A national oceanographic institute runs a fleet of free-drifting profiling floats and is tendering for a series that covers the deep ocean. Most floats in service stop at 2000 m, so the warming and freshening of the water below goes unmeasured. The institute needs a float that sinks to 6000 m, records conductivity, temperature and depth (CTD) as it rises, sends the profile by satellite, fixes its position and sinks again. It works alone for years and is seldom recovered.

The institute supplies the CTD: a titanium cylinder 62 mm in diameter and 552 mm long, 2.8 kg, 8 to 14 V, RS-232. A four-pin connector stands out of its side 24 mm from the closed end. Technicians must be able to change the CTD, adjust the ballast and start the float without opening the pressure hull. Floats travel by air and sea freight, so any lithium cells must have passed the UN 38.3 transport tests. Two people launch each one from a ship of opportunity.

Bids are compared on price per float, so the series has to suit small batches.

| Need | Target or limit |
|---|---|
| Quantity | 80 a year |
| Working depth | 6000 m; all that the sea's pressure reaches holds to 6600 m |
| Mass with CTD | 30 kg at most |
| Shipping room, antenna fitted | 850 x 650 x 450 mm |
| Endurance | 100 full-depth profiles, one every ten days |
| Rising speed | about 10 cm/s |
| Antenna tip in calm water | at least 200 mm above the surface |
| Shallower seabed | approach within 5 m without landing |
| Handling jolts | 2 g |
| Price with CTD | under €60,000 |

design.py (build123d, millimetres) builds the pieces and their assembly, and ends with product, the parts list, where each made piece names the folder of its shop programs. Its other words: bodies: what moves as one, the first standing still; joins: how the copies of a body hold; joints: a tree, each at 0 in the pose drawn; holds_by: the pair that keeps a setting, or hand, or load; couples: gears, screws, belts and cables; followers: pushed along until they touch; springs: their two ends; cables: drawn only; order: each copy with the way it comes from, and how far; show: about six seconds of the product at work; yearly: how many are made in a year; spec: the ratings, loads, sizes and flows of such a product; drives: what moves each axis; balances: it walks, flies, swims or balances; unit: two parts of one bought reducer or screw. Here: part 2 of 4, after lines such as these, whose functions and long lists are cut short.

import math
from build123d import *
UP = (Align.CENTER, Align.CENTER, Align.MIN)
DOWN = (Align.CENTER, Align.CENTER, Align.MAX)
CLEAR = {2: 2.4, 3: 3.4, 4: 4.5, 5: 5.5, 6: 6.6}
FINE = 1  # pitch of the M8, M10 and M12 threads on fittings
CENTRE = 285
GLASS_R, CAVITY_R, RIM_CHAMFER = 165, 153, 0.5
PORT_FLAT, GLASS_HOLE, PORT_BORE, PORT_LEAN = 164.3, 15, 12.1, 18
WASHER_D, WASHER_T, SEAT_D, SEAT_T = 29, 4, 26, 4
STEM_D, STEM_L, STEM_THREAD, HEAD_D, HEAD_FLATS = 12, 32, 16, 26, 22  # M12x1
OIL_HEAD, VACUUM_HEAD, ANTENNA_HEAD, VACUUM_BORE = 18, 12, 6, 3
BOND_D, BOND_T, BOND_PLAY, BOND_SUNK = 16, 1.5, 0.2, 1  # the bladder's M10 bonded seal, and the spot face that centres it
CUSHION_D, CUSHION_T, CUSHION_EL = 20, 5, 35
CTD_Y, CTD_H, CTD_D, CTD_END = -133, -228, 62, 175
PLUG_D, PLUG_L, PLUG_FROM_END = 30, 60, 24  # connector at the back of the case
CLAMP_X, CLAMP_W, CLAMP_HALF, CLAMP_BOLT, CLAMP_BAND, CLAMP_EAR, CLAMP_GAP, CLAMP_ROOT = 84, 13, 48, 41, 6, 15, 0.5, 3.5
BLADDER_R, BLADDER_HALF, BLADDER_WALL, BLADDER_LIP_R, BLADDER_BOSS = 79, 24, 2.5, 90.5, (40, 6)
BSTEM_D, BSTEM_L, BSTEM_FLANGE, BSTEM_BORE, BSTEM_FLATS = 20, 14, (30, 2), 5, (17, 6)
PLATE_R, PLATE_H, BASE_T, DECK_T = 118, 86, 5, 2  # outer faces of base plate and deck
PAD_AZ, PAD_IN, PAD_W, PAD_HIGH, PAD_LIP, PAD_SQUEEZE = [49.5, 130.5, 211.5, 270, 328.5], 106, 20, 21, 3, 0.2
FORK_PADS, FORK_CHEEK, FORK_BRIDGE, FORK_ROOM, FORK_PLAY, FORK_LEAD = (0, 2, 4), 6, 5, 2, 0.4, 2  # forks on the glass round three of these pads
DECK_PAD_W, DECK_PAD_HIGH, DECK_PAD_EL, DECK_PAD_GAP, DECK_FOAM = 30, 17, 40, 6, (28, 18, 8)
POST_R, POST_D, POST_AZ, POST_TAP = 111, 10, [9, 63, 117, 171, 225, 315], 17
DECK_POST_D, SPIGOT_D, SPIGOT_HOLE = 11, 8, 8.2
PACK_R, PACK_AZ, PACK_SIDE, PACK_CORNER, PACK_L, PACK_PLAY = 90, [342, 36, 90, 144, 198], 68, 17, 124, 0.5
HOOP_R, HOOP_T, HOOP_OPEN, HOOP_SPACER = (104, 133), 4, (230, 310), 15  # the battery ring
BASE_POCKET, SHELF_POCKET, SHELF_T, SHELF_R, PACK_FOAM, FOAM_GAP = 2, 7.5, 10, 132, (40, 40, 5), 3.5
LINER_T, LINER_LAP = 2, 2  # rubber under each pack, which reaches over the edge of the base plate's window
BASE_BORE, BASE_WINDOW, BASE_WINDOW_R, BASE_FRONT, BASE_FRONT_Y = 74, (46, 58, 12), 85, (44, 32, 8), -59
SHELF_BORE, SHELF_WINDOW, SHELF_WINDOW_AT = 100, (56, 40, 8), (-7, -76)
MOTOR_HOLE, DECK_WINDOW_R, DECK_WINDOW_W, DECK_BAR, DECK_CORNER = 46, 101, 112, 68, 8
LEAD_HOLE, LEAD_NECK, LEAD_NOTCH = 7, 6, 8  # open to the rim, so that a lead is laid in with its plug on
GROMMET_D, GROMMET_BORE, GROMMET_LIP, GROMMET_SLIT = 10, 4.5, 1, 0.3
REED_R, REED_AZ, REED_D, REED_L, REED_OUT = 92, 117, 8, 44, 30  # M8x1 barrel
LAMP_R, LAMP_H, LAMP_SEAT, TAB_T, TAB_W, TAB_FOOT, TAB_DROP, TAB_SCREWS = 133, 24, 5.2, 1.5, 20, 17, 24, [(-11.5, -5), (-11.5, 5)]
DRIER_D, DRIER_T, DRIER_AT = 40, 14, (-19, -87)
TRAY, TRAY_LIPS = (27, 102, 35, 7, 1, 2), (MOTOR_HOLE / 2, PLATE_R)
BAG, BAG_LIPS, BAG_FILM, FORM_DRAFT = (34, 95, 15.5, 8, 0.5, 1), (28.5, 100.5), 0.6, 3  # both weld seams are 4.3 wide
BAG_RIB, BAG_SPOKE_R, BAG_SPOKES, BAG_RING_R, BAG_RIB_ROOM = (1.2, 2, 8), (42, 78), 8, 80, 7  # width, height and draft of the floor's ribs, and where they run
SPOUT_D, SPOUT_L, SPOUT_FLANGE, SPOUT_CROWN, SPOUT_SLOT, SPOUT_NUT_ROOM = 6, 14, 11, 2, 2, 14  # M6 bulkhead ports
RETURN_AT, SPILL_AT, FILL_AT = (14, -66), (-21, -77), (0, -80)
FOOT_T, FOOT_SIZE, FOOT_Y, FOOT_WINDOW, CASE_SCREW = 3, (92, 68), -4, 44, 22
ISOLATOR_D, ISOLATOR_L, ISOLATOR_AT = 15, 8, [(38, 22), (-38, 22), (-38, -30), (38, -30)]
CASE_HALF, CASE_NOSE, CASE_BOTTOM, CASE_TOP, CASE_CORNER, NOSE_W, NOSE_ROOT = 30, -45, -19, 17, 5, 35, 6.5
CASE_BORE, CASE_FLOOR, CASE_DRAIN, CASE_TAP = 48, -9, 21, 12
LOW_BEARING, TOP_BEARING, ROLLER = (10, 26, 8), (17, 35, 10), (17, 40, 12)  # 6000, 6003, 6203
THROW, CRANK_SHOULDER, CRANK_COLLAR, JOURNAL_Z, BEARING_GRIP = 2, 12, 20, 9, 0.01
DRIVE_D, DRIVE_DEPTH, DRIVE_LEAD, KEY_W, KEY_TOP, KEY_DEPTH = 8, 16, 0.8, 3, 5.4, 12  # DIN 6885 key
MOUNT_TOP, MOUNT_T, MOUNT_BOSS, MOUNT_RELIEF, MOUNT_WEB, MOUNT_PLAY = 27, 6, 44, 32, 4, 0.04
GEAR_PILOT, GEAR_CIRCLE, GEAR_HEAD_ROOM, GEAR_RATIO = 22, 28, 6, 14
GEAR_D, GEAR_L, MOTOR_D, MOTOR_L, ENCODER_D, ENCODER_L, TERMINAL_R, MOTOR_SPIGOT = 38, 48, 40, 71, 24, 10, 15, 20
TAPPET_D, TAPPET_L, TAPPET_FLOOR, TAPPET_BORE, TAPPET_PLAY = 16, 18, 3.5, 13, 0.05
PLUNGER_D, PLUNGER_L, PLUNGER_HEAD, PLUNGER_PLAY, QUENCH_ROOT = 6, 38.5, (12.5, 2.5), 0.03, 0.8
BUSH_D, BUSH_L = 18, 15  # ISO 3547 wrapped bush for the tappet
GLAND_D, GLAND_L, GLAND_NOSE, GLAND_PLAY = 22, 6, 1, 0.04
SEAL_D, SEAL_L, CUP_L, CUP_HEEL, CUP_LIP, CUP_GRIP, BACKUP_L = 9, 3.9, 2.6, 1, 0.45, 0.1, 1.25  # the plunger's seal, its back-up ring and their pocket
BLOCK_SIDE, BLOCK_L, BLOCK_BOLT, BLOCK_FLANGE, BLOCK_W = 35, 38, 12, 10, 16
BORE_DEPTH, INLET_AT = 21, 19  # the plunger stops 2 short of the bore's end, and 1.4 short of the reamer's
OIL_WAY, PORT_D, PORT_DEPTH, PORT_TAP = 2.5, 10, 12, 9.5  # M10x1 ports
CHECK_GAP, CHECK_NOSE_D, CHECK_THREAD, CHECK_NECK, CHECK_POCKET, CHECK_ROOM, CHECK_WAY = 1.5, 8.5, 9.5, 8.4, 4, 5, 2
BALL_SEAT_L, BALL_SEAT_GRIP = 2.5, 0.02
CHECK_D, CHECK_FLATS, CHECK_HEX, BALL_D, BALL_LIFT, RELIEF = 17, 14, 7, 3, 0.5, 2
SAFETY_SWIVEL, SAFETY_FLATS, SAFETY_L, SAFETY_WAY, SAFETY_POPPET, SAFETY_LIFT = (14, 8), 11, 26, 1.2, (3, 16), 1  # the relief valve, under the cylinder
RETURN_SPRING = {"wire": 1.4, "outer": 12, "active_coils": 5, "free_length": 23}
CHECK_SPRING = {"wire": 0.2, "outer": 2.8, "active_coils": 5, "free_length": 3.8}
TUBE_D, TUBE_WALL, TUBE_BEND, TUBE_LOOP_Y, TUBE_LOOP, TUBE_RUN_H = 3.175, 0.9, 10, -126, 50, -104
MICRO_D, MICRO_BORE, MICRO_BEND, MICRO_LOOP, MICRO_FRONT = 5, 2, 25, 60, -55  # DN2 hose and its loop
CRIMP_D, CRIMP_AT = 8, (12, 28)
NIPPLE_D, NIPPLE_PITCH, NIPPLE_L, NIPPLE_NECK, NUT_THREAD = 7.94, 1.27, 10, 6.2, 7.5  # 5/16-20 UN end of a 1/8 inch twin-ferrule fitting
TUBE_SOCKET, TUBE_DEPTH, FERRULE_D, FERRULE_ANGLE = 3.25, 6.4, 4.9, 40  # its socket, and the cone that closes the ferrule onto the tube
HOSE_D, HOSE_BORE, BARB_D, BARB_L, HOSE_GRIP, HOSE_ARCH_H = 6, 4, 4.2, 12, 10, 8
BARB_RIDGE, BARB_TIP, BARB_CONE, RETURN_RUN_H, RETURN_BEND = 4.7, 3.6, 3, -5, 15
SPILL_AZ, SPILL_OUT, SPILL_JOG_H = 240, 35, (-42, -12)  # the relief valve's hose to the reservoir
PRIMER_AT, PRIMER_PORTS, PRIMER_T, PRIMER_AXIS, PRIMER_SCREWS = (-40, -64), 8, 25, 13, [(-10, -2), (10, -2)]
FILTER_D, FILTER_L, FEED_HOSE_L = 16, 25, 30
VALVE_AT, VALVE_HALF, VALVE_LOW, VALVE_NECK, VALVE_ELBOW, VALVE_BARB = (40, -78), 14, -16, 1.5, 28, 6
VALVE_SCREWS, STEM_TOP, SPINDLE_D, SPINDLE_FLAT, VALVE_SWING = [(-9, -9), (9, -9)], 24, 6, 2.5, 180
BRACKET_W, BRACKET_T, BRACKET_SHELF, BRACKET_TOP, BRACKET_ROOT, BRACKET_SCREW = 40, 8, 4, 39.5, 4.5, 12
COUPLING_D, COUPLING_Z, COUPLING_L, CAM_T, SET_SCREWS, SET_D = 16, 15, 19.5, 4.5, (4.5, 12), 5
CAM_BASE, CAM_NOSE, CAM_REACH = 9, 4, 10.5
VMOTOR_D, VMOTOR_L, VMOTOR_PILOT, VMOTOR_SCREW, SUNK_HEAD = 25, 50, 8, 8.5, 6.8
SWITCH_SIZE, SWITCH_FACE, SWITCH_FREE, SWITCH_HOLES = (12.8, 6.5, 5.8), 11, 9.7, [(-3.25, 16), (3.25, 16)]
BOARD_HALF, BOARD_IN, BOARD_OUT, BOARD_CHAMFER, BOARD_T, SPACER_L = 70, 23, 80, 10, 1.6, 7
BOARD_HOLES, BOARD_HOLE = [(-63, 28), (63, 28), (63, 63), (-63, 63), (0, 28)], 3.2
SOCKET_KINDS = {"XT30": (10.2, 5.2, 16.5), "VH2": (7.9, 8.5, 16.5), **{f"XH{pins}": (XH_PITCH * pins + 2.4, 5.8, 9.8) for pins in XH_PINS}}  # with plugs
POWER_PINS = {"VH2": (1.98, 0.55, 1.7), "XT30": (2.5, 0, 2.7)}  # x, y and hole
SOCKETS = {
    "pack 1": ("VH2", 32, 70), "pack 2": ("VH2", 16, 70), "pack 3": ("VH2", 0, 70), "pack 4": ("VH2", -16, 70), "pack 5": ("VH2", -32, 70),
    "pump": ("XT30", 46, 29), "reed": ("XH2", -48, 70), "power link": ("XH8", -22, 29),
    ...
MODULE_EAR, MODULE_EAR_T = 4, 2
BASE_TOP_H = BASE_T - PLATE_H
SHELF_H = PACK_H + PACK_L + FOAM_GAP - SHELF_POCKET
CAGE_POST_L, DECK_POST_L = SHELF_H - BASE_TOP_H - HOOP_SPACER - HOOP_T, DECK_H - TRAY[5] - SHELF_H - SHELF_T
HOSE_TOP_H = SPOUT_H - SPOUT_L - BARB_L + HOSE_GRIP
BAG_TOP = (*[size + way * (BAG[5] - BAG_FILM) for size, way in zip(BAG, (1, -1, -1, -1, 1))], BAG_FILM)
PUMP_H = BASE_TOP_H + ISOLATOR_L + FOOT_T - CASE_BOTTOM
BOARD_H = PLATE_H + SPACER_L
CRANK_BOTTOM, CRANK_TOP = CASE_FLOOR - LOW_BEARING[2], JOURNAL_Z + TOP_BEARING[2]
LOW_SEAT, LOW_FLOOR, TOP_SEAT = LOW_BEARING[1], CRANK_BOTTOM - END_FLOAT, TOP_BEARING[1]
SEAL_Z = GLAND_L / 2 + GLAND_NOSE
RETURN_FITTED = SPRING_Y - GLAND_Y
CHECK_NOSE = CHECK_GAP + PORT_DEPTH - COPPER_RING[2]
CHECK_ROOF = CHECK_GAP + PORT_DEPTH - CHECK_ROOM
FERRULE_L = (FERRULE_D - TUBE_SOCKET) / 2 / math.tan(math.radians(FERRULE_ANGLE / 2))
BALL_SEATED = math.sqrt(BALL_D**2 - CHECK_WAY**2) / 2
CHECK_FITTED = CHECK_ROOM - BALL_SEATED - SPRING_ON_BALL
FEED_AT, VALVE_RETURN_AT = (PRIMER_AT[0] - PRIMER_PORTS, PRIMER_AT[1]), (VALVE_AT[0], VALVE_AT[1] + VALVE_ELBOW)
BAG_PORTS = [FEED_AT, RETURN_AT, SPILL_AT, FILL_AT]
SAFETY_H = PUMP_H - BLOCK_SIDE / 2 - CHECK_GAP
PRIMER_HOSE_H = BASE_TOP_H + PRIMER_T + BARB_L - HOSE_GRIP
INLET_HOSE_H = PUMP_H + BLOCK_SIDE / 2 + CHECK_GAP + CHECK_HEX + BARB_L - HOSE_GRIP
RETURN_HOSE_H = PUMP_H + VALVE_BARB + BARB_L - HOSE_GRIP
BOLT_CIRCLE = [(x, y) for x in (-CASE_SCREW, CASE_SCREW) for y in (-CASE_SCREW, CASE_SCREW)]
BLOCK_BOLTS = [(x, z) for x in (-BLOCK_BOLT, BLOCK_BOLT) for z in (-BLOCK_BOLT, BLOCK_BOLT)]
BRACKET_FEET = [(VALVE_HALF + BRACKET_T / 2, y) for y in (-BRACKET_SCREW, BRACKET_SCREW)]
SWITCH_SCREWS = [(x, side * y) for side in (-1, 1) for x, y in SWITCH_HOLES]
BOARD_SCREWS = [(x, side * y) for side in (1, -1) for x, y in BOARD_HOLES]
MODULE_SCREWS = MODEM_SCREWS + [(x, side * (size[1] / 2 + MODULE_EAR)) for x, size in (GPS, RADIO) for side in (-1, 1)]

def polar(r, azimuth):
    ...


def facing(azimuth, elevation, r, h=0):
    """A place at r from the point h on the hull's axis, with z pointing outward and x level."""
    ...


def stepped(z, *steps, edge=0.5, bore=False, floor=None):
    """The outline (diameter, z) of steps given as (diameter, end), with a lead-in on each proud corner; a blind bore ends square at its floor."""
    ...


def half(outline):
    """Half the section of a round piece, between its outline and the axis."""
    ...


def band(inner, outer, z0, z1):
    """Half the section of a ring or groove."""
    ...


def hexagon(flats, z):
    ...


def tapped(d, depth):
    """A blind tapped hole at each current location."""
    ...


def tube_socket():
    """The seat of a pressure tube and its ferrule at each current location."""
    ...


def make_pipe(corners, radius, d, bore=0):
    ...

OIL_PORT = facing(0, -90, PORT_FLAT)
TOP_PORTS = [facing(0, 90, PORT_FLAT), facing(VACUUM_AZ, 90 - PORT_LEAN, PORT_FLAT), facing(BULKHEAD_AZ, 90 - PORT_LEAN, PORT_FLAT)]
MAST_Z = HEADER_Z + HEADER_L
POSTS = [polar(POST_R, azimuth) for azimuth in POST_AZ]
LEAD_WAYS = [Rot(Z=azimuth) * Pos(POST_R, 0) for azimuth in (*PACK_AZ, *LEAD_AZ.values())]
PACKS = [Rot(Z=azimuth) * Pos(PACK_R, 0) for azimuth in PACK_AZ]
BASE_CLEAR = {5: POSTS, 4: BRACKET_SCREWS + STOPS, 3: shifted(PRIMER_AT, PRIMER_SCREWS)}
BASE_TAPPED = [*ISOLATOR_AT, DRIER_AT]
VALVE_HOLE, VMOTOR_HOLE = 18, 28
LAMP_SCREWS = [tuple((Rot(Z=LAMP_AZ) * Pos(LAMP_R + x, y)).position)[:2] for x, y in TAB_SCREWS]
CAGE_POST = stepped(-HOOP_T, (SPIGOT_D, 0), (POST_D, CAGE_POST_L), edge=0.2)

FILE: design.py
DECK_POST = stepped(-SHELF_T, (SPIGOT_D, 0), (DECK_POST_D, DECK_POST_L), (SPIGOT_D, DECK_POST_L + TRAY[5]), edge=0.2)
PAD_FACE = Pos(-PAD_IN, 0, -PLATE_H) * facing(0, DECK_PAD_EL, CAVITY_R - DECK_PAD_GAP)


def pack_pocket():
    with BuildSketch() as pocket:
        RectangleRounded(PACK_SIDE + 2 * PACK_PLAY, PACK_SIDE + 2 * PACK_PLAY, PACK_CORNER + PACK_PLAY)
    return pocket.sketch


def pack_pockets(z):
    pocket = pack_pocket()
    with BuildSketch(Plane.XY.offset(z)) as pockets:
        with Locations(*PACKS):
            add(pocket)
    return pockets.sketch


def lead_notches(d, neck):
    """A round seat for each lead, with a neck out to the rim."""
    with BuildSketch() as notches:
        with Locations(*LEAD_WAYS):
            Circle(d / 2)
            Rectangle(SHELF_R - POST_R + 1, neck, align=(Align.MIN, Align.CENTER))
    return notches.sketch


def make_base_plate():
    with BuildPart() as plate:
        Cylinder(PLATE_R, BASE_T, align=UP)
        extrude(pack_pockets(BASE_T), -BASE_POCKET, mode=Mode.SUBTRACT)
        Hole(BASE_BORE / 2)
        with BuildSketch():
            with Locations(*[Rot(Z=azimuth) * Pos(BASE_WINDOW_R, 0) for azimuth in PACK_AZ]):
                RectangleRounded(*BASE_WINDOW)
            with Locations((0, BASE_FRONT_Y)):
                RectangleRounded(*BASE_FRONT)
        extrude(amount=BASE_T, mode=Mode.SUBTRACT)
        with Locations(VALVE_AT):
            Hole(VALVE_HOLE / 2)
        with Locations(polar(REED_R, REED_AZ)):
            Hole(REED_D / 2)
        for size, places in BASE_CLEAR.items():
            with Locations(*places):
                Hole(CLEAR[size] / 2)
        with Locations(*BASE_TAPPED):
            Hole(4 / 2)
    return plate.part


def battery_ring_outline():
    with BuildSketch() as outline:
        Circle(HOOP_R[1])
        Circle(HOOP_R[0], mode=Mode.SUBTRACT)
        Polygon((0, 0), *[polar(2 * HOOP_R[1], azimuth) for azimuth in HOOP_OPEN], align=None, mode=Mode.SUBTRACT)
        add(pack_pockets(0), mode=Mode.SUBTRACT)
        fillet(vertices().filter_by(lambda v: min(abs(Vector(v).length - r) for r in HOOP_R) < 0.01), 2)
        with Locations(*POSTS):
            Circle(SPIGOT_HOLE / 2, mode=Mode.SUBTRACT)
    return outline.sketch


def make_battery_ring():
    """Closes the packs' seats on the outside, where the glass leaves the base plate no room. Like liners, stops and battery plate it insulates: no metal meets a pack."""
    with BuildPart() as ring:
        extrude(battery_ring_outline(), HOOP_T)
    return ring.part


def make_battery_liner():
    with BuildPart() as liner:
        with BuildSketch():
            RectangleRounded(PACK_SIDE, PACK_SIDE, PACK_CORNER)
            with Locations((BASE_WINDOW_R - PACK_R, 0)):
                RectangleRounded(BASE_WINDOW[0] - 2 * LINER_LAP, BASE_WINDOW[1] - 2 * LINER_LAP, BASE_WINDOW[2] - LINER_LAP, mode=Mode.SUBTRACT)
        extrude(amount=LINER_T)
    return liner.part


def shelf_window():
    with BuildSketch() as window:
        with Locations(SHELF_WINDOW_AT):
            RectangleRounded(*SHELF_WINDOW)
    return window.sketch


def make_battery_plate():
    with BuildPart() as plate:
        Cylinder(SHELF_R, SHELF_T, align=UP)
        extrude(pack_pockets(0), SHELF_POCKET, mode=Mode.SUBTRACT)
        Hole(SHELF_BORE / 2)
        extrude(shelf_window(), SHELF_T, mode=Mode.SUBTRACT)
        extrude(lead_notches(LEAD_NOTCH, LEAD_NOTCH), SHELF_T, mode=Mode.SUBTRACT)
        for d, places in ((SPIGOT_HOLE, POSTS), (SPOUT_NUT_ROOM, [FEED_AT]), (VMOTOR_HOLE, [VALVE_AT]), (3, LAMP_SCREWS)):
            with Locations(*places):
                Hole(d / 2)
    return plate.part


def make_deck():
    with BuildPart() as deck:
        Cylinder(PLATE_R, DECK_T, align=UP)
        with BuildSketch():
            Circle(DECK_WINDOW_R)
            Rectangle(DECK_WINDOW_W, 2 * PLATE_R, mode=Mode.INTERSECT)
            Rectangle(2 * PLATE_R, DECK_BAR, mode=Mode.SUBTRACT)
            fillet(vertices(), DECK_CORNER)
        extrude(amount=DECK_T, mode=Mode.SUBTRACT)
        extrude(lead_notches(LEAD_HOLE, LEAD_NECK), DECK_T, mode=Mode.SUBTRACT)
        Hole(MOTOR_HOLE / 2)
        for d, places in ((CLEAR[5], POSTS), (3, BOARD_SCREWS + MODULE_SCREWS)):
            with Locations(*places):
                Hole(d / 2)
    return deck.part


def make_cage_post():
    """Its spigot reaches through the battery ring, so that the screw clamps metal only."""
    with BuildPart() as post:
        revolve(half(CAGE_POST))
        with Locations(Pos(Z=CAGE_POST_L), Pos(Z=-HOOP_T) * Rot(X=180)):
            tapped(5, POST_TAP)
    return post.part


def make_deck_post():
    """Its spigots reach through the battery plate and the tray, so that the screw clamps metal only."""
    with BuildPart() as post:
        revolve(half(DECK_POST))
        Hole(CLEAR[5] / 2)
    return post.part


def make_chassis_pad():
    """Rubber, drawn free: the chassis stands on five of them, and rides up 1.3 as the glass shrinks at depth."""
    with BuildPart() as pad:
        with Locations((0, 0, -PAD_LIP)):
            Box(CAVITY_R - PAD_IN, PAD_W, PAD_HIGH + PAD_LIP, align=(Align.MIN, Align.CENTER, Align.MIN))
        with Locations((-PAD_IN, 0, -PLATE_H)):
            Sphere(CAVITY_R + PAD_SQUEEZE, rotation=(0, 0, 90), mode=Mode.INTERSECT)
        with Locations((-PAD_IN, 0)):
            Cylinder(PLATE_R, PAD_LIP, rotation=(0, 0, 90), align=DOWN, mode=Mode.SUBTRACT)
    return pad.part


def make_chassis_fork():
    """Rubber, bonded to the glass round a chassis pad, and drawn where that pad is. The three keep the chassis level and clocked, and let it ride up."""
    slot = PAD_W + FORK_PLAY
    with BuildPart() as fork:
        with Locations((-FORK_ROOM - FORK_BRIDGE, 0, FORK_ROOM)):
            Box(CAVITY_R - PAD_IN, slot + 2 * FORK_CHEEK, 2 * PAD_HIGH, align=(Align.MIN, Align.CENTER, Align.MIN))
        with BuildSketch(Plane.YZ.offset(-FORK_ROOM)):
            mouth = [(slot / 2 + FORK_LEAD, FORK_ROOM), (slot / 2, FORK_ROOM + FORK_LEAD), (slot / 2, 3 * PAD_HIGH)]
            Polygon(*mouth, *[(-y, z) for y, z in mouth[::-1]], align=None)
        extrude(amount=CAVITY_R - PAD_IN, dir=(1, 0, 0), mode=Mode.SUBTRACT)
        with Locations((-PAD_IN, 0, -PLATE_H)):
            Sphere(CAVITY_R, rotation=(0, 0, 90), mode=Mode.INTERSECT)
    return fork.part


def make_deck_pad():
    """Rubber, clear of the glass: it carries the foam, and stops a knock."""
    with BuildPart() as pad:
        with Locations((0, 0, -PAD_LIP)):
            Box(CAVITY_R - PAD_IN, DECK_PAD_W, DECK_PAD_HIGH + PAD_LIP, align=(Align.MIN, Align.CENTER, Align.MIN))
        split(bisect_by=Plane(PAD_FACE), keep=Keep.BOTTOM)
        with Locations((-PAD_IN, 0)):
            Cylinder(PLATE_R, PAD_LIP, rotation=(0, 0, 90), align=DOWN, mode=Mode.SUBTRACT)
    return pad.part


def make_foam(size, corner):
    with BuildPart() as foam:
        with BuildSketch():
            RectangleRounded(*size[:2], corner)
        extrude(amount=size[2])
    return foam.part


def make_deck_foam():
    """Firm silicone sponge, drawn free. Squeezed by 30% it gives 0.11 MPa: the five hold the chassis down with 180 N, twice its weight."""
    return make_foam(DECK_FOAM, 2)


def make_battery_pack():
    """Four DD cells and their four buffer cells in one sleeve."""
    with BuildPart() as pack:
        with BuildSketch():
            RectangleRounded(PACK_SIDE, PACK_SIDE, PACK_CORNER)
        extrude(amount=PACK_L)
        chamfer(edges().filter_by(Plane.XY), 1)
        with Locations((POST_R - PACK_R, 0, PACK_L)):
            Cylinder(2.5, 4, align=UP)
    return pack.part


def make_battery_pad():
    return make_foam(PACK_FOAM, 5)


def make_desiccant():
    with BuildPart() as drier:
        revolve(half(stepped(0, (DRIER_D, DRIER_T), edge=1)))
        Hole(CLEAR[4] / 2)
    return drier.part


def make_grommet():
    """Slit, so that it goes round its lead; it lines the way through the deck and the tray's flange."""
    under = -DECK_T - TRAY[5]
    with BuildPart() as grommet:
        revolve(half(stepped(under - GROMMET_LIP, (GROMMET_D, under), (LEAD_HOLE, 0), (GROMMET_D, GROMMET_LIP), edge=0.3)))
        Hole(GROMMET_BORE / 2)
        Box(GROMMET_D, GROMMET_SLIT, 2 * GROMMET_D, align=(Align.MIN, Align.CENTER, Align.CENTER), mode=Mode.SUBTRACT)
    return grommet.part


def make_reed_switch():
    with BuildPart() as reed:
        revolve(half(stepped(-REED_OUT, (REED_D, REED_L - REED_OUT))))
        extrude(hexagon(12, -4), 4)
    return reed.part


def make_lamp_bracket():
    """x = 0 is the outer face, which carries the lamp; z = 0 lies against the battery plate."""
    with BuildPart() as bracket:
        with BuildSketch(Plane.XZ):
            Polygon((0, 0), (-TAB_FOOT, 0), (-TAB_FOOT, -TAB_T), (-TAB_T, -TAB_T), (-TAB_T, -TAB_DROP), (0, -TAB_DROP), align=None)
            fillet(vertices().sort_by_distance((-TAB_T, -TAB_T))[0], TAB_T)
            fillet(vertices().sort_by_distance((0, 0))[0], 2 * TAB_T)
        extrude(amount=TAB_W / 2, both=True)
        with Locations(*TAB_SCREWS):
            Hole(CLEAR[3] / 2)
        with Locations(Plane.YZ * Pos(0, LAMP_H - SHELF_H)):
            Hole(LAMP_SEAT / 2)
    return bracket.part


def make_lamp():
    with BuildPart() as lamp:
        Cylinder(2.5, 8.6, align=UP)
        fillet(edges().sort_by(Axis.Z)[-1], 2.4)
        Cylinder(2.9, 1, align=UP)
        with Locations((-1.25, 0), (1.25, 0)):
            Box(0.5, 0.5, 4, align=DOWN)
    return lamp.part


def trough_section(sizes, inset, way):
    """Half the section of all that lies under a formed ring trough's outside, or inset from it."""
    inner, outer, depth, corner, root, wall = sizes
    slope, slant = math.tan(math.radians(FORM_DRAFT)), inset / math.cos(math.radians(FORM_DRAFT))
    top, foot = depth - inset, wall - inset
    sides = [(r + side * ((depth - z) * slope - slant), z) for r, side, z in ((outer, 1, foot), (outer, 1, top), (inner, -1, top), (inner, -1, foot))]
    with BuildSketch(Plane.XZ) as sketch:
        Polygon((0, -10), (2 * outer, -10), (2 * outer, foot), *sides, (0, foot), align=None)
        for point, radius in zip(sides, (root + inset, corner - inset, corner - inset, root + inset)):
            fillet(vertices().sort_by_distance(point)[0], radius)
    return sketch.sketch if way > 0 else sketch.sketch.mirror(Plane.XY)


def make_trough(sizes, lips, way):
    with BuildPart() as trough:
        revolve(trough_section(sizes, 0, way))
        revolve(trough_section(sizes, sizes[5], way), mode=Mode.SUBTRACT)
        revolve(band(2 * lips[0], 2 * lips[1], -2 * sizes[2], 2 * sizes[2]), mode=Mode.INTERSECT)
    return trough.part


def make_reservoir_tray():
    blank = make_trough(TRAY, TRAY_LIPS, -1)
    with BuildPart() as tray:
        add(blank)
        extrude(lead_notches(LEAD_NOTCH, LEAD_NOTCH), -TRAY[5], mode=Mode.SUBTRACT)
        for d, places in ((SPIGOT_HOLE, POSTS), (CLEAR[SPOUT_D], BAG_PORTS)):
            with Locations(*places):
                Hole(d / 2)
    return tray.part


# The reservoir's halves are moulded, not formed from film
def make_reservoir_top():
    """Its inside mirrors the bottom's, so that it lies close on that when the reservoir is empty."""
    return make_trough(BAG_TOP, BAG_LIPS, 1)


def make_ribbed_trough():
    """The ribs keep ways open under the top: spokes from the inner wall to a ring, which leads to the ports."""
    blank, (wide, high, draft), floor = make_trough(BAG, BAG_LIPS, -1), BAG_RIB, BAG[5] - BAG[2]
    tip = wide / 2 - high * math.tan(math.radians(draft))
    with BuildPart() as ribs:
        with BuildSketch(Plane.XZ):
            Polygon(*[(BAG_RING_R + r, floor + z) for r, z in ((-wide / 2, 0), (wide / 2, 0), (tip, high), (-tip, high))], align=None)
        revolve()
        with Locations(*BAG_PORTS):
            Hole(BAG_RIB_ROOM)
        with BuildSketch(Plane.XY.offset(floor)):
            with PolarLocations(sum(BAG_SPOKE_R) / 2, BAG_SPOKES, 180 / BAG_SPOKES):
                SlotOverall(BAG_SPOKE_R[1] - BAG_SPOKE_R[0], wide)
        extrude(amount=high, taper=draft)
        add(blank)
    return ribs.part


def make_reservoir_bottom():
    blank = make_ribbed_trough()
    with BuildPart() as bag:
        add(blank)
        with Locations(*BAG_PORTS):
            Hole(SPOUT_D / 2)
    return bag.part


def make_reservoir_port():
    """The reservoir's top comes to rest on its crown, and the oil passes under it through the cross slots."""
    with BuildPart() as port:
        revolve(half(stepped(-SPOUT_L - BARB_L, (BARB_D, -SPOUT_L), (SPOUT_D, 0), (SPOUT_FLANGE, 1 + SPOUT_CROWN), edge=0.3)))
        Hole(OIL_WAY / 2)
        with Locations(Pos(Z=1), Pos(Z=1) * Rot(Z=90)):
            Box(2 * SPOUT_FLANGE, SPOUT_SLOT, SPOUT_CROWN, align=UP, mode=Mode.SUBTRACT)
    return port.part


def make_fill_cap():
    with BuildPart() as cap:
        Cylinder(HOSE_D / 2, BARB_L, align=UP)
        fillet(edges().sort_by(Axis.Z)[-1], 1)
        Cylinder(HOSE_BORE / 2, HOSE_GRIP, align=UP, mode=Mode.SUBTRACT)
    return cap.part


# ---------------------------------------------------------------- pump
CRANKSHAFT = stepped(CRANK_BOTTOM, (LOW_BEARING[0] + BEARING_GRIP, CASE_FLOOR), (CRANK_SHOULDER, -ROLLER[2] / 2), (ROLLER[0] + 2 * THROW + 1, ROLLER[2] / 2),
                     (CRANK_COLLAR, JOURNAL_Z), (TOP_BEARING[0] + BEARING_GRIP, CRANK_TOP), edge=0.4)
ECCENTRIC = [(ROLLER[0] - 0.8, -ROLLER[2] / 2), (ROLLER[0] + BEARING_GRIP, 0.4 - ROLLER[2] / 2), (ROLLER[0] + BEARING_GRIP, ROLLER[2] / 2)]
TAPPET = stepped(0, (TAPPET_D - TAPPET_PLAY, TAPPET_L), edge=0.4)
PLUNGER = stepped(0, PLUNGER_HEAD, (PLUNGER_D - PLUNGER_PLAY, PLUNGER_L), edge=0.5)
GLAND = stepped(0, (GLAND_D - GLAND_PLAY, GLAND_L), edge=0.4) + [(SEAL_D - GLAND_PLAY, GLAND_L), (SEAL_D - GLAND_PLAY, GLAND_L + GLAND_NOSE)]
CHECK_BODY = [*stepped(-CHECK_NOSE, (CHECK_NOSE_D, 0), edge=0.3)[:2], *stepped(-CHECK_THREAD, (PORT_D, 0), (CHECK_D, CHECK_HEX), edge=(PORT_D - CHECK_NOSE_D) / 2)]
INLET_BODY = CHECK_BODY + [(d, CHECK_HEX + z) for d, z in ((BARB_D, 0), (BARB_D, BARB_L - BARB_CONE), (BARB_RIDGE, BARB_L - BARB_CONE), (BARB_TIP, BARB_L))]
OUTLET_BODY = CHECK_BODY + stepped(CHECK_HEX, (CHECK_D, CHECK_HEX), (NIPPLE_D, CHECK_HEX + NIPPLE_L), edge=0.7)[-3:]


def crankcase_plan():
    with BuildSketch() as plan:
        RectangleRounded(2 * CASE_HALF, 2 * CASE_HALF, CASE_CORNER)
        Rectangle(NOSE_W, -CASE_NOSE, align=(Align.CENTER, Align.MAX))
        fillet(vertices().filter_by(lambda v: abs(abs(v.X) - NOSE_W / 2) < 0.01 and v.Y > CASE_NOSE + 1), NOSE_ROOT)
    return plan.sketch


def make_crankcase():
    with BuildPart() as case:
        extrude(Pos(Z=CASE_BOTTOM) * crankcase_plan(), CASE_TOP - CASE_BOTTOM)
        revolve(half(stepped(LOW_FLOOR, (LOW_SEAT, CASE_FLOOR), (CASE_BORE, CASE_TOP), edge=0.3, bore=True, floor=LOW_FLOOR)), mode=Mode.SUBTRACT)
        Hole(CASE_DRAIN / 2)
        with Locations(*[Pos(x, y, CASE_TOP) for x, y in BOLT_CIRCLE], *[Pos(x, y, CASE_BOTTOM) * Rot(X=180) for x, y in BOLT_CIRCLE]):
            tapped(4, CASE_TAP)
        with Locations(Plane.XZ.offset(-CASE_NOSE)):
            Hole(GLAND_D / 2, GLAND_L / 2)
            with Locations((0, 0, -GLAND_L / 2)):
                CounterSinkHole(BUSH_D / 2, BUSH_D / 2 + 0.3, CASE_HALF - GLAND_L / 2, 90)
            with Locations(*BLOCK_BOLTS):
                tapped(4, CASE_TAP)
    return case.part


GEAR_SCREWS = [polar(GEAR_CIRCLE / 2, azimuth) for azimuth in range(0, 360, 90)]


def make_motor_flange():
    with BuildPart() as flange:
        with BuildSketch(Plane.XY.offset(CASE_TOP)):
            RectangleRounded(2 * CASE_HALF, 2 * CASE_HALF, CASE_CORNER)
        extrude(amount=MOUNT_T)
        revolve(half(stepped(JOURNAL_Z, (CASE_BORE - MOUNT_PLAY, CASE_TOP + 1), edge=0.3)))
        revolve(band(0, MOUNT_BOSS, CASE_TOP, MOUNT_TOP))
        revolve(half(stepped(JOURNAL_Z, (TOP_SEAT, CRANK_TOP), (MOUNT_RELIEF, MOUNT_TOP - MOUNT_WEB), (GEAR_PILOT, MOUNT_TOP), edge=0.3, bore=True, floor=CRANK_TOP)), mode=Mode.SUBTRACT)
        with Locations(*[Pos(x, y, CRANK_TOP) * Rot(X=180) for x, y in GEAR_SCREWS]):
            CounterBoreHole(CLEAR[3] / 2, GEAR_HEAD_ROOM / 2, MOUNT_TOP - MOUNT_WEB - CRANK_TOP, MOUNT_TOP - CRANK_TOP)
        with Locations(*BOLT_CIRCLE):
            Hole(CLEAR[4] / 2)
    return flange.part


def make_crankshaft():
    with BuildPart() as shaft:
        revolve(half(CRANKSHAFT))
        revolve(band(0, CASE_BORE, -ROLLER[2] / 2, ROLLER[2] / 2), mode=Mode.SUBTRACT)
        revolve(Pos(THROW, 0) * half(ECCENTRIC), Axis((THROW, 0, 0), (0, 0, 1)))
        with Locations((0, 0, CRANK_TOP)):
            CounterSinkHole(DRIVE_D / 2, DRIVE_D / 2 + DRIVE_LEAD, DRIVE_DEPTH, 90)
            Box(KEY_TOP, KEY_W, KEY_DEPTH, align=(Align.MIN, Align.CENTER, Align.MAX), mode=Mode.SUBTRACT)
    return shaft.part


def make_tappet():
    with BuildPart() as tappet:
        revolve(half(TAPPET))
        with Locations((0, 0, TAPPET_L)):
            Hole(TAPPET_BORE / 2, TAPPET_L - TAPPET_FLOOR)
        fillet(edges().filter_by(GeomType.CIRCLE).sort_by_distance((TAPPET_BORE / 2, 0, TAPPET_FLOOR))[0], QUENCH_ROOT)
    return tappet.part


def make_plunger():
    with BuildPart() as plunger:
        revolve(half(PLUNGER))
        fillet(edges().filter_by(GeomType.CIRCLE).sort_by_distance((PLUNGER_D / 2, 0, PLUNGER_HEAD[1]))[0], QUENCH_ROOT)
    return plunger.part


def make_gland():
    """Guides the plunger, seats its spring and centres the cylinder on the crankcase; its sharp-edged nose backs the seal."""
    with BuildPart() as gland:
        revolve(half(GLAND))
        revolve(half(stepped(0, (PLUNGER_D, GLAND_L + GLAND_NOSE), edge=0.3, bore=True, floor=GLAND_L + GLAND_NOSE)), mode=Mode.SUBTRACT)
    return gland.part


def make_plunger_seal():
    """A U-cup that opens toward the oil, drawn free; its spring, which spreads the lips, is left out."""
    with BuildPart() as cup:
        with BuildSketch(Plane.XZ):
            inner, outer = PLUNGER_D / 2, SEAL_D / 2
            lips = (inner - CUP_GRIP, outer + CUP_GRIP)
            Polygon((inner, 0), (outer, 0), (outer, CUP_HEEL), (lips[1], CUP_L), (lips[1] - CUP_LIP, CUP_L), (outer - CUP_LIP, CUP_HEEL),
                    (inner + CUP_LIP, CUP_HEEL), (lips[0] + CUP_LIP, CUP_L), (lips[0], CUP_L), (inner, CUP_HEEL), align=None)
        revolve()
    return cup.part


def cylinder_body():
    with BuildSketch() as body:
        Rectangle(BLOCK_W, BLOCK_SIDE)
    return body.sketch

def make_cylinder():
    """Along z from its face on the crankcase; the inlet is on +y, the relief valve on -y, and the outlet's ball seat sits in the floor of its port."""
    with BuildPart() as block:
        Box(BLOCK_SIDE, BLOCK_SIDE, BLOCK_FLANGE, align=UP)
        extrude(cylinder_body(), BLOCK_L)
        revolve(half(stepped(0, (GLAND_D, GLAND_L / 2), (SEAL_D, SEAL_Z + SEAL_L), (PLUNGER_D, BORE_DEPTH), edge=0.3, bore=True, floor=BORE_DEPTH)), mode=Mode.SUBTRACT)
        Hole(CHECK_WAY / 2)
        with Locations(Pos(Z=BLOCK_L), *[Pos(0, side * BLOCK_SIDE / 2, INLET_AT) * Rot(X=-90 * side) for side in (1, -1)]):
            Hole(PORT_D / 2, PORT_TAP)
            Hole((PORT_D - FINE) / 2, PORT_DEPTH)
            Hole(CHECK_WAY / 2, BLOCK_SIDE / 2)
        with Locations((0, 0, BLOCK_L)):
            Hole(CHECK_POCKET / 2, PORT_DEPTH + BALL_SEAT_L)
        with Locations(*BLOCK_BOLTS):
            Hole(CLEAR[4] / 2)
    return block.part


def make_ball_seat():
    """z = 0 is its lapped edge; the other end has a lead-in."""
    with BuildPart() as seat:
        d = CHECK_POCKET + BALL_SEAT_GRIP
        revolve(half([(d - 0.3, -BALL_SEAT_L), (d, 0.7 - BALL_SEAT_L), (d, 0)]))
        Hole(CHECK_WAY / 2)
    return seat.part


def make_check_body(outline, roof, way):
    with BuildPart() as body:
        revolve(half(outline))
        revolve(band(CHECK_NECK, PORT_D, -RELIEF, 0), mode=Mode.SUBTRACT)
        with BuildSketch():
            Circle(CHECK_D)
            RegularPolygon(CHECK_FLATS / 2, 6, major_radius=False, mode=Mode.SUBTRACT)
        extrude(amount=CHECK_HEX, mode=Mode.SUBTRACT)
        Hole(way / 2)
        revolve(band(0, CHECK_POCKET, -CHECK_NOSE, -roof), mode=Mode.SUBTRACT)
    return body.part


def make_inlet_valve_body():
    return make_check_body(INLET_BODY, CHECK_ROOF - BALL_SEAT_L, OIL_WAY)


def make_outlet_valve_body():
    blank = make_check_body(OUTLET_BODY, CHECK_ROOF, CHECK_WAY)
    with BuildPart() as body:
        add(blank)
        revolve(band(NIPPLE_NECK, NIPPLE_D, CHECK_HEX, CHECK_HEX + RELIEF), mode=Mode.SUBTRACT)
        with Locations((0, 0, CHECK_HEX + NIPPLE_L)):
            tube_socket()
    return body.part


def make_relief_valve():
    """A cartridge on the plunger's chamber, where the outlet check valve keeps the sea's pressure off it; its barb swivels."""
    d, high = SAFETY_SWIVEL
    with BuildPart() as valve:
        revolve(half([*CHECK_BODY[:4], (PORT_D, 0), (d, 0), (d, high)]))
        revolve(band(CHECK_NECK, PORT_D, -RELIEF, 0), mode=Mode.SUBTRACT)
        extrude(hexagon(SAFETY_FLATS, high), SAFETY_L - high)
        with Locations(Pos(Z=high / 2) * Rot(Y=90)):
            Cylinder(BARB_D / 2, d / 2 + BARB_L, align=UP)
            Cylinder(OIL_WAY / 2, d / 2 + BARB_L, align=UP, mode=Mode.SUBTRACT)
        revolve(half([(SAFETY_WAY, -CHECK_NOSE), (SAFETY_WAY, 0), (CHECK_POCKET, 0), (CHECK_POCKET, SAFETY_POPPET[1] + SAFETY_LIFT)]), mode=Mode.SUBTRACT)
    return valve.part


def make_relief_poppet():
    with BuildPart() as poppet:
        Cylinder(SAFETY_POPPET[0] / 2, SAFETY_POPPET[1], align=UP)
    return poppet.part


def make_return_spring():
    return make_sleeve(RETURN_SPRING["outer"] - 2 * RETURN_SPRING["wire"], RETURN_SPRING["outer"], RETURN_FITTED)


def make_check_spring():
    return make_sleeve(CHECK_SPRING["outer"] - 2 * CHECK_SPRING["wire"], CHECK_SPRING["outer"], CHECK_FITTED)


def make_pump_foot():
    with BuildPart() as foot:
        with BuildSketch():
            with Locations((0, FOOT_Y)):
                RectangleRounded(*FOOT_SIZE, ISOLATOR_L)
        extrude(amount=FOOT_T)
        Hole(FOOT_WINDOW / 2)
        with Locations(*ISOLATOR_AT, *BOLT_CIRCLE):
            Hole(CLEAR[4] / 2)
    return foot.part


def make_isolator():
    with BuildPart() as bobbin:
        revolve(half(stepped(-BASE_T, (4, 0), (ISOLATOR_D, ISOLATOR_L), (4, ISOLATOR_L + 10), edge=0.4)))
    return bobbin.part


# The pump's gearmotor; z = 0 is the gearhead's mounting face.
def make_gearhead():
    with BuildPart() as gearhead:
        revolve(half(stepped(-2, (GEAR_PILOT - 0.02, 0), (GEAR_D, GEAR_L), edge=0.4)))
        revolve(half([(DRIVE_D + 0.1, -2), (DRIVE_D + 0.1, 18), (27, 18), (27, 34.1), (MOTOR_SPIGOT, 34.1), (MOTOR_SPIGOT, GEAR_L)]), mode=Mode.SUBTRACT)
        with Locations(*[Pos(x, y) * Rot(X=180) for x, y in GEAR_SCREWS]):
            tapped(3, 6)
    return gearhead.part


def make_gearhead_output():
    with BuildPart() as output:
        revolve(half(stepped(-21, (DRIVE_D - 0.02, 18.1), (24, 34))))
        with BuildSketch(Plane.YZ):
            with Locations((0, -14)):
                SlotOverall(10, KEY_W - 0.02, rotation=90)
        extrude(amount=KEY_TOP - 0.2)
    return output.part


def make_sun_pinion():
    return make_sleeve(4, 9, 8)


def make_pump_motor():
    with BuildPart() as motor:
        revolve(half(stepped(GEAR_L - 4, (MOTOR_SPIGOT, GEAR_L), (MOTOR_D, GEAR_L + MOTOR_L), edge=0.8)))
        Hole(4.1 / 2)
        revolve(band(0, 27, GEAR_L + 7, GEAR_L + MOTOR_L - 12), mode=Mode.SUBTRACT)
        with Locations(*[(x, 0, GEAR_L + MOTOR_L) for x in (-TERMINAL_R, TERMINAL_R)]):
            Box(0.6, 2.8, 5, align=UP)
    return motor.part


def make_pump_rotor():
    with BuildPart() as rotor:
        revolve(half(stepped(35, (4, GEAR_L + 7.1), (26, GEAR_L + MOTOR_L - 12.1), (4, GEAR_L + MOTOR_L + 6))))
    return rotor.part


def make_pump_encoder():
    with BuildPart() as encoder:
        revolve(half(stepped(GEAR_L + MOTOR_L, (ENCODER_D, GEAR_L + MOTOR_L + ENCODER_L), edge=1)))
        revolve(band(0, 5, GEAR_L + MOTOR_L, GEAR_L + MOTOR_L + 7), mode=Mode.SUBTRACT)
    return encoder.part


# ---------------------------------------------------------------- valve drive and oil lines
VALVE_PORT = VALVE_HALF + VALVE_NECK + NIPPLE_L
VALVE_COMMON = VALVE_LOW - VALVE_NECK - NIPPLE_L
SWITCH_Z = BRACKET_TOP - BRACKET_SHELF - SWITCH_SIZE[2] / 2
COUPLING = stepped(0, (COUPLING_D, COUPLING_L - CAM_T), (2 * CAM_REACH + 1, COUPLING_L), edge=0.3)
OUTLET_SOCKET_Y = CASE_NOSE - BLOCK_L - CHECK_GAP - CHECK_HEX - NIPPLE_L + TUBE_DEPTH
PUMP_TUBE = [(0, OUTLET_SOCKET_Y, 0), *[(x, TUBE_LOOP_Y, z) for x, z in ((0, 0), (0, TUBE_LOOP), (VALVE_AT[0], TUBE_LOOP), (VALVE_AT[0], 0))],
             (VALVE_AT[0], VALVE_AT[1] - VALVE_PORT + TUBE_DEPTH, 0)]
HULL_LOOP = [(x, y, TUBE_RUN_H) for x, y in ((VALVE_AT[0], VALVE_AT[1] + CRIMP_AT[1]), (VALVE_AT[0], MICRO_LOOP), (-MICRO_LOOP, MICRO_LOOP),
                                             (-MICRO_LOOP, MICRO_FRONT), (0, MICRO_FRONT), (0, -CRIMP_AT[1]))]
HULL_ENDS = [(VALVE_AT, PUMP_H + VALVE_COMMON + TUBE_DEPTH, 1), ((0, 0), STEM_L + NIPPLE_L - TUBE_DEPTH - PORT_FLAT - WASHER_T, -1)]
RETURN_HOSE = [(*VALVE_RETURN_AT, RETURN_HOSE_H), (*VALVE_RETURN_AT, RETURN_RUN_H), (*RETURN_AT, RETURN_RUN_H), (*RETURN_AT, HOSE_TOP_H)]
SPILL_BARB = Pos(0, CASE_NOSE - INLET_AT) * facing(SPILL_AZ, 0, 0, SAFETY_H - SAFETY_SWIVEL[1] / 2)
SPILL_START, SPILL_TURN = (tuple((SPILL_BARB * Pos(Z=out)).position) for out in (SAFETY_SWIVEL[0] / 2 + BARB_L - HOSE_GRIP, SPILL_OUT))
RELIEF_HOSE = [SPILL_START, SPILL_TURN, (*SPILL_TURN[:2], SPILL_JOG_H[0]), (*SPILL_AT, SPILL_JOG_H[1]), (*SPILL_AT, HOSE_TOP_H)]
INTAKE_BEND = -(PRIMER_AT[0] + PRIMER_PORTS) / 2
INTAKE_HOSE = [(-2 * INTAKE_BEND, PRIMER_AT[1], PRIMER_HOSE_H), (-2 * INTAKE_BEND, PRIMER_AT[1], HOSE_ARCH_H + INTAKE_BEND + 1),
               (0, CASE_NOSE - INLET_AT, HOSE_ARCH_H + INTAKE_BEND + 1), (0, CASE_NOSE - INLET_AT, INLET_HOSE_H)]


def make_valve_body():
    with BuildPart() as valve:
        with Locations((0, 0, VALVE_LOW)):
            Box(2 * VALVE_HALF, 2 * VALVE_HALF, VALVE_HALF - VALVE_LOW, align=UP)
        chamfer(edges().filter_by(Axis.Z), 1.5)
        Cylinder(NIPPLE_D / 2, VALVE_PORT, rotation=(90, 0, 0), align=UP)
        Cylinder(NIPPLE_D / 2, -VALVE_COMMON, align=DOWN)
        Cylinder(4.5, VALVE_ELBOW, rotation=(-90, 0, 0), align=UP)
        with Locations((0, VALVE_ELBOW)):
            Box(10, 10, 2 * VALVE_BARB)
            Cylinder(BARB_D / 2, VALVE_BARB + BARB_L, align=UP)
            Cylinder(OIL_WAY / 2, VALVE_BARB + BARB_L, align=UP, mode=Mode.SUBTRACT)
        with Locations((0, VALVE_ELBOW + 1)):
            Cylinder(OIL_WAY / 2 - 0.1, VALVE_ELBOW + 1 + VALVE_PORT, rotation=(90, 0, 0), align=UP, mode=Mode.SUBTRACT)
        Cylinder(OIL_WAY / 2, -VALVE_COMMON, align=DOWN, mode=Mode.SUBTRACT)
        Sphere(6.02, mode=Mode.SUBTRACT)
        Cylinder(SPINDLE_D / 2 + 0.01, VALVE_HALF, align=UP, mode=Mode.SUBTRACT)
        with Locations(Pos(0, -VALVE_PORT) * Rot(X=90), Pos(Z=VALVE_COMMON) * Rot(X=180)):
            tube_socket()
        with Locations(*[Plane.YZ.offset(VALVE_HALF) * Pos(y, z) for y, z in VALVE_SCREWS]):
            tapped(4, 10)
    return valve.part


def make_valve_ball():
    """Its bore joins the common port, below, to one side port."""
    with BuildPart() as ball:
        Sphere(6)
        Cylinder(SPINDLE_D / 2 - 0.01, STEM_TOP, align=UP)
        with Locations((-SPINDLE_FLAT, 0, COUPLING_Z)):
            Box(2, SPINDLE_D, STEM_TOP, align=(Align.MAX, Align.CENTER, Align.MIN), mode=Mode.SUBTRACT)
        with Locations((0, 0, 1.5)):
            Cylinder(OIL_WAY / 2, 9, align=DOWN, mode=Mode.SUBTRACT)
        Cylinder(OIL_WAY / 2 - 0.1, 7, rotation=(90, 0, 0), align=UP, mode=Mode.SUBTRACT)
    return ball.part


def bracket_profile():
    back, under, foot = VALVE_HALF + BRACKET_T, BRACKET_TOP - BRACKET_SHELF, BASE_TOP_H - PUMP_H
    with BuildSketch(Plane.XZ) as profile:
        Polygon((VALVE_HALF, foot), (back, foot), (back, BRACKET_TOP), (-VALVE_HALF, BRACKET_TOP), (-VALVE_HALF, under), (VALVE_HALF, under), align=None)
        fillet(vertices().sort_by_distance((VALVE_HALF, under))[0], BRACKET_ROOT)
    return profile.sketch


def make_valve_bracket():
    with BuildPart() as bracket:
        extrude(bracket_profile(), BRACKET_W / 2, both=True)
        Hole(VMOTOR_PILOT / 2)
        with Locations(*[Pos(0, y, BRACKET_TOP - BRACKET_SHELF) * Rot(X=180) for y in (-VMOTOR_SCREW, VMOTOR_SCREW)]):
            CounterSinkHole(CLEAR[3] / 2, SUNK_HEAD / 2, BRACKET_SHELF, 90)
        with Locations(*SWITCH_SCREWS):
            Hole(2 / 2)
        with Locations(*[Plane.YZ * Pos(y, z) for y, z in VALVE_SCREWS]):
            Hole(CLEAR[4] / 2)
        with Locations(*[Pos(x, y, BASE_TOP_H - PUMP_H) * Rot(X=180) for x, y in BRACKET_FEET]):
            tapped(4, CASE_TAP)
    return bracket.part


def cam_outline():
    """A base circle with one lobe toward -y."""
    offset = CAM_REACH - CAM_NOSE
    flank = math.degrees(math.asin((CAM_BASE - CAM_NOSE) / offset))
    base, nose = Vector(polar(CAM_BASE, -flank)), Vector(polar(CAM_NOSE, -flank)) - Vector(0, offset)
    with BuildSketch(Plane.XY.offset(COUPLING_L - CAM_T)) as cam:
        with BuildLine():
            ThreePointArc(base, (0, CAM_BASE), (-base.X, base.Y))
            ThreePointArc(nose, (0, -CAM_REACH), (-nose.X, nose.Y))
            Line(base, nose)
            Line((-base.X, base.Y), (-nose.X, nose.Y))
        make_face()
    return cam.sketch


def make_valve_coupling():
    with BuildPart() as coupling:
        revolve(half(COUPLING[:3] + [(COUPLING_D, COUPLING_L)]))
        extrude(cam_outline(), CAM_T)
        revolve(half(stepped(0, (SPINDLE_D, COUPLING_L), edge=0.3, bore=True)), mode=Mode.SUBTRACT)
        with Locations(*[facing(180, 0, COUPLING_D / 2, z) for z in SET_SCREWS]):
            Hole(SET_D / 2, COUPLING_D / 2)
    return coupling.part


def make_valve_motor():
    with BuildPart() as motor:
        revolve(half(stepped(-2, (VMOTOR_PILOT - 0.05, 0), (VMOTOR_D, 23), (VMOTOR_D - 0.6, VMOTOR_L), edge=0.3)))
        revolve(half([(SPINDLE_D + 0.05, -2), (SPINDLE_D + 0.05, 10), (18, 10), (18, 18)]), mode=Mode.SUBTRACT)
        with Locations(*[Pos(0, y) * Rot(X=180) for y in (-VMOTOR_SCREW, VMOTOR_SCREW)]):
            tapped(3, 6)
    return motor.part


def make_valve_motor_output():
    with BuildPart() as output:
        revolve(half(stepped(-15, (SPINDLE_D - 0.02, 10.1), (17, 17.9), edge=0.3)))
        with Locations((-SPINDLE_FLAT, 0, -5)):
            Box(2, SPINDLE_D, 10, align=(Align.MAX, Align.CENTER, Align.MAX), mode=Mode.SUBTRACT)
    return output.part


def make_limit_switch():
    """Drawn on the +y side of the cam, with its button toward the axis."""
    with BuildPart() as switch:
        with Locations((0, SWITCH_FACE)):
            Box(*SWITCH_SIZE, align=(Align.CENTER, Align.MIN, Align.CENTER))
        with Locations(*[(x, SWITCH_FACE + SWITCH_SIZE[1]) for x in (-5, 0, 5)]):
            Box(0.4, 3, 1, align=(Align.CENTER, Align.MIN, Align.CENTER))
        with Locations(*SWITCH_HOLES):
            Hole(2.1 / 2)
        Cylinder(1.05, SWITCH_FACE + 2, rotation=(-90, 0, 0), align=UP, mode=Mode.SUBTRACT)
        with Locations((0, SWITCH_FACE + 1)):
            Cylinder(1.55, 1.8, rotation=(-90, 0, 0), align=UP, mode=Mode.SUBTRACT)
    return switch.part


def make_switch_button():
    with BuildPart() as button:
        Cylinder(1, SWITCH_FACE + 1 - SWITCH_FREE, align=UP)
        fillet(edges().sort_by(Axis.Z)[0], 0.9)
        with Locations((0, 0, SWITCH_FACE + 1 - SWITCH_FREE)):
            Cylinder(1.5, 0.8, align=UP)
    return button.part


def make_priming_pump():
    with BuildPart() as pump:
        with Locations((0, -2)):
            Box(30, 18, PRIMER_T, align=UP)
        fillet(edges().filter_by(Axis.Z), 2)
        with Locations((0, -11, PRIMER_AXIS)):
            Cylinder(12, 36, rotation=(90, 0, 0), align=UP)
        with Locations((-PRIMER_PORTS, 0, PRIMER_AXIS), (PRIMER_PORTS, 0, PRIMER_AXIS)):
            Cylinder(BARB_D / 2, PRIMER_T + BARB_L - PRIMER_AXIS, align=UP)
            Cylinder(OIL_WAY / 2, PRIMER_T + BARB_L - PRIMER_AXIS, align=UP, mode=Mode.SUBTRACT)
        with Locations((0, 0, PRIMER_AXIS + 5)):
            Cylinder(1, 2 * PRIMER_PORTS, rotation=(0, 90, 0), mode=Mode.SUBTRACT)
        with Locations((0, 3.1, PRIMER_AXIS)):
            Cylinder(4.6, 6.2, rotation=(90, 0, 0), align=UP, mode=Mode.SUBTRACT)
            Cylinder(1.02, 48, rotation=(90, 0, 0), align=UP, mode=Mode.SUBTRACT)
        with Locations((0, -16, PRIMER_AXIS)):
            Cylinder(8.5, 24, rotation=(90, 0, 0), align=UP, mode=Mode.SUBTRACT)
        with Locations(*[Pos(x, y) * Rot(X=180) for x, y in PRIMER_SCREWS]):
            tapped(3, 8)
    return pump.part


def make_priming_rotor():
    with BuildPart() as rotor:
        revolve(half(stepped(-3, (9, 3), (2, 16.5), (16, 39.5), (2, 44), edge=0.3)))
    return rotor.part


def make_oil_filter():
    with BuildPart() as strainer:
        revolve(half(stepped(-BARB_L, (BARB_D, 0), (FILTER_D, FILTER_L), (BARB_D, FILTER_L + BARB_L), edge=0.4)))
        Hole(OIL_WAY / 2)
        revolve(band(0, FILTER_D - 3, 2, FILTER_L - 2), mode=Mode.SUBTRACT)
    return strainer.part


def make_bubble_detector():
    with BuildPart() as detector:
        with Locations((0, -1)):
            Box(16, 12, 10, align=UP)
        Hole(HOSE_D / 2)
        Box(4.6, 6, 10, align=(Align.CENTER, Align.MIN, Align.MIN), mode=Mode.SUBTRACT)
    return detector.part


def make_hose_clip():
    with BuildPart() as clip:
        Cylinder(HOSE_D / 2 + 0.6, 5, align=UP)
        with Locations((0, HOSE_D / 2)):
            Box(3, 3.6, 5, align=UP)
        Hole(HOSE_D / 2)
    return clip.part


def make_tube_nut():
    """A compression nut with its ferrule; z = 0 is the end of the nipple."""
    with BuildPart() as nut:
        extrude(hexagon(11, -NUT_THREAD), NUT_THREAD + 4.5)
        Cylinder(NIPPLE_D / 2, NUT_THREAD, align=DOWN, mode=Mode.SUBTRACT)
        Cone(TUBE_SOCKET / 2, FERRULE_D / 2, FERRULE_L, align=DOWN)
        Hole(TUBE_D / 2)
    return nut.part


def make_pump_tube():
    """Its loop gives as the pump rocks on its isolators."""
    return make_pipe(PUMP_TUBE, TUBE_BEND, TUBE_D, TUBE_D - 2 * TUBE_WALL)


def make_hull_hose():
    """An elbow standpipe is crimped on each end. The loop opens by 130 while the chassis is over the rim, and keeps vibration from the glass."""
    loop = make_pipe(HULL_LOOP, MICRO_BEND, MICRO_D, MICRO_BORE)
    elbows = [make_pipe([(x, y, h), (x, y, TUBE_RUN_H), (x, y + way * CRIMP_AT[0], TUBE_RUN_H)], TUBE_BEND, TUBE_D, TUBE_D - 2 * TUBE_WALL) for (x, y), h, way in HULL_ENDS]
    sleeve = make_sleeve(MICRO_BORE, CRIMP_D, CRIMP_AT[1] - CRIMP_AT[0])
    with BuildPart() as hose:
        add([loop, *elbows])
        with Locations(*[Pos(x, y + way * CRIMP_AT[0], TUBE_RUN_H) * Rot(X=-90 * way) for (x, y), h, way in HULL_ENDS]):
            add(sleeve)
    return hose.part


# ---------------------------------------------------------------- electronics
def board_outline(side):
    corners = [(BOARD_HALF, BOARD_IN), (BOARD_HALF, BOARD_OUT - BOARD_CHAMFER), (BOARD_HALF - BOARD_CHAMFER, BOARD_OUT)]
    return [(side * x, side * y) for x, y in corners + [(-x, y) for x, y in corners[::-1]]]


def make_board(side):
    with BuildPart() as board:
        with BuildSketch():
            Polygon(*board_outline(side), align=None)
        extrude(amount=BOARD_T)
        with Locations(*[(x, side * y) for x, y in BOARD_HOLES]):
            Hole(BOARD_HOLE / 2)
        for power, (pin, offset, d) in POWER_PINS.items():
            with Locations(*[(x + way * pin, y + offset) for kind, x, y in SOCKETS.values() if kind == power for way in (-1, 1)]):
                Hole(d / 2)
    return board.part


def make_power_board():
    return make_board(1)


def make_controller_board():
    return make_board(-1)


def make_socket(kind):
    """A keyed header with its plug in it."""
    long, wide, high = SOCKET_KINDS[kind]
    with BuildPart() as socket:
        Box(long, wide, 0.7 * high, align=UP)
        Box(long - 1.6, wide - 1.6, high, align=UP)
        with Locations((0, wide / 2 - 0.8)):
            Box(2, 1.6, high, align=UP)
    return socket.part


def make_module(size, ears):
    """A shielded module with two screw ears along x or y, a data plug toward -y and two coaxial jacks toward +y."""
    along = Vector(ears)
    reach = along.dot(Vector(size)) / 2 + MODULE_EAR
    with BuildPart() as module:
        Box(*size, align=UP)
        fillet(edges().filter_by(Axis.Z), 2)
        with BuildSketch():
            SlotCenterToCenter(2 * reach, 7, rotation=90 * along.Y)
        extrude(amount=MODULE_EAR_T)
        with Locations(along * reach, along * -reach):
            Hole(CLEAR[3] / 2)
        with Locations((0, -7, size[2])):
            Box(12, 4, 3, align=UP)
        with Locations((-8, 7, size[2]), (8, 7, size[2])):
            Cylinder(2.5, 3, align=UP)
    return module.part


# ---------------------------------------------------------------- standard parts
def make_sleeve(bore, d, length):
    with BuildPart() as sleeve:
        revolve(band(bore, d, 0, length))
    return sleeve.part


def make_screw(kind, d, length):
    tip = [(0.78 * d, -length), (d, 0.12 * d - length)]
    cap, dome = {2: 3.8, 3: 5.5, 4: 7, 5: 8.5, 6: 10}.get(d), 1.9 * d
    outline = {"cap": lambda: tip + [(d, 0), (cap, 0), (cap, 0.9 * d), (0.9 * cap, d)],
               "button": lambda: tip + [(d, 0), (dome, 0), (dome, 0.08 * d), (0.9 * dome, 0.22 * d), (0.7 * dome, 0.42 * d), (0.8 * d, 0.55 * d)],
               "sunk": lambda: tip + [(d, -0.62 * d), (2.24 * d, 0)],
               "tapping": lambda: [(0.2 * d, -length), (d, 0.8 * d - length), (d, 0), (dome, 0), (dome, 0.48 * d), (1.25 * d, 0.83 * d)],
               "set": lambda: tip + [(d, 0)], "hex": lambda: tip + [(d, 0)]}[kind]()
    with BuildPart() as screw:
        revolve(half(outline))
        if kind == "hex":
            extrude(hexagon(cap, 0), 2 * d / 3)
        else:
            extrude(hexagon({"cap": 0.8, "set": 0.5}.get(kind, 0.6) * d, outline[-1][1]), -0.4 * d, mode=Mode.SUBTRACT)
    return screw.part


def make_nut(d, flats, high, collar=0):
    with BuildPart() as nut:
        extrude(hexagon(flats, 0), high)
        revolve(half(stepped(0, (1.2 * flats, high), edge=0.1 * flats)), mode=Mode.INTERSECT)
        if collar:
            revolve(half([(0.94 * flats, high), (0.8 * flats, high + collar)]))
        Hole(d / 2)
    return nut.part


def make_o_ring(bore, cord):
    with BuildPart() as ring:
        Torus((bore + cord) / 2, cord / 2)
    return ring.part


def make_bearing_ring(size, outer):
    bore, d, wide = size
    race = bore + 0.32 * (d - bore)
    with BuildPart() as ring:
        revolve(half(stepped(0, (d, wide), edge=0.3) if outer else [(race, 0), (race, wide)]))
        Hole((race + 0.5 if outer else bore) / 2)
    return ring.part


def make_ball():
    with BuildPart() as ball:
        Sphere(BALL_D / 2)
    return ball.part


def make_cushion():
    with BuildPart() as cushion:
        Cone(0.4 * CUSHION_D, CUSHION_D / 2, CUSHION_T, align=DOWN)
    return cushion.part


# ---------------------------------------------------------------- places
HULL, OVER = Pos(Z=CENTRE), Rot(X=180)
PORTS = [HULL * port for port in (OIL_PORT, *TOP_PORTS)]
OIL, ANTENNA, VACUUM, BULKHEAD = (port * Pos(Z=WASHER_T) for port in PORTS)
MAST = ANTENNA * Pos(Z=MAST_Z)
BULKHEAD_PLUG = BULKHEAD * Rot(Z=-90)  # its tail lies level, so that the cable passes 5 over the collar
STEM = OIL * Pos(Z=OIL_HEAD - BOND_SUNK + BOND_T) * OVER
BLADDER = STEM * Pos(Z=-BSTEM_L - BLADDER_HALF)
CTD = HULL * Plane((CTD_END, CTD_Y, CTD_H), (0, 0, 1), (-1, 0, 0)).location
CTD_PLUG = CTD * Pos(0, CTD_D / 2, PLUG_FROM_END) * Rot(X=-90)
CLAMPS = [HULL * Pos(CLAMP_X, CTD_Y, CTD_H), HULL * Pos(-CLAMP_X, CTD_Y, CTD_H) * Rot(Y=180)]
BASE, BASE_TOP, SHELF, DECK_TOP, BOARDS = (HULL * Pos(Z=h) for h in (-PLATE_H, BASE_TOP_H, SHELF_H, PLATE_H, BOARD_H))
PUMP, VALVE, PRIMER = HULL * Pos(Z=PUMP_H), HULL * Pos(*VALVE_AT, PUMP_H), BASE_TOP * Pos(*PRIMER_AT)
GEARMOTOR, VALVE_MOTOR = PUMP * Pos(Z=MOUNT_TOP), VALVE * Pos(Z=BRACKET_TOP)
FORWARD = Rot(X=90)
BLOCK = PUMP * Pos(0, CASE_NOSE) * FORWARD
INLET = BLOCK * Pos(0, BLOCK_SIDE / 2 + CHECK_GAP, INLET_AT) * Rot(X=-90)
OUTLET = BLOCK * Pos(Z=BLOCK_L + CHECK_GAP)
SAFETY = HULL * Pos(0, CASE_NOSE - INLET_AT, SAFETY_H) * Rot(Z=SPILL_AZ) * OVER
PORT_FLOOR = -CHECK_GAP - PORT_DEPTH
INLET_BALL, OUTLET_BALL = INLET * Pos(Z=-CHECK_ROOF - BALL_SEATED), OUTLET * Pos(Z=PORT_FLOOR + BALL_SEATED)
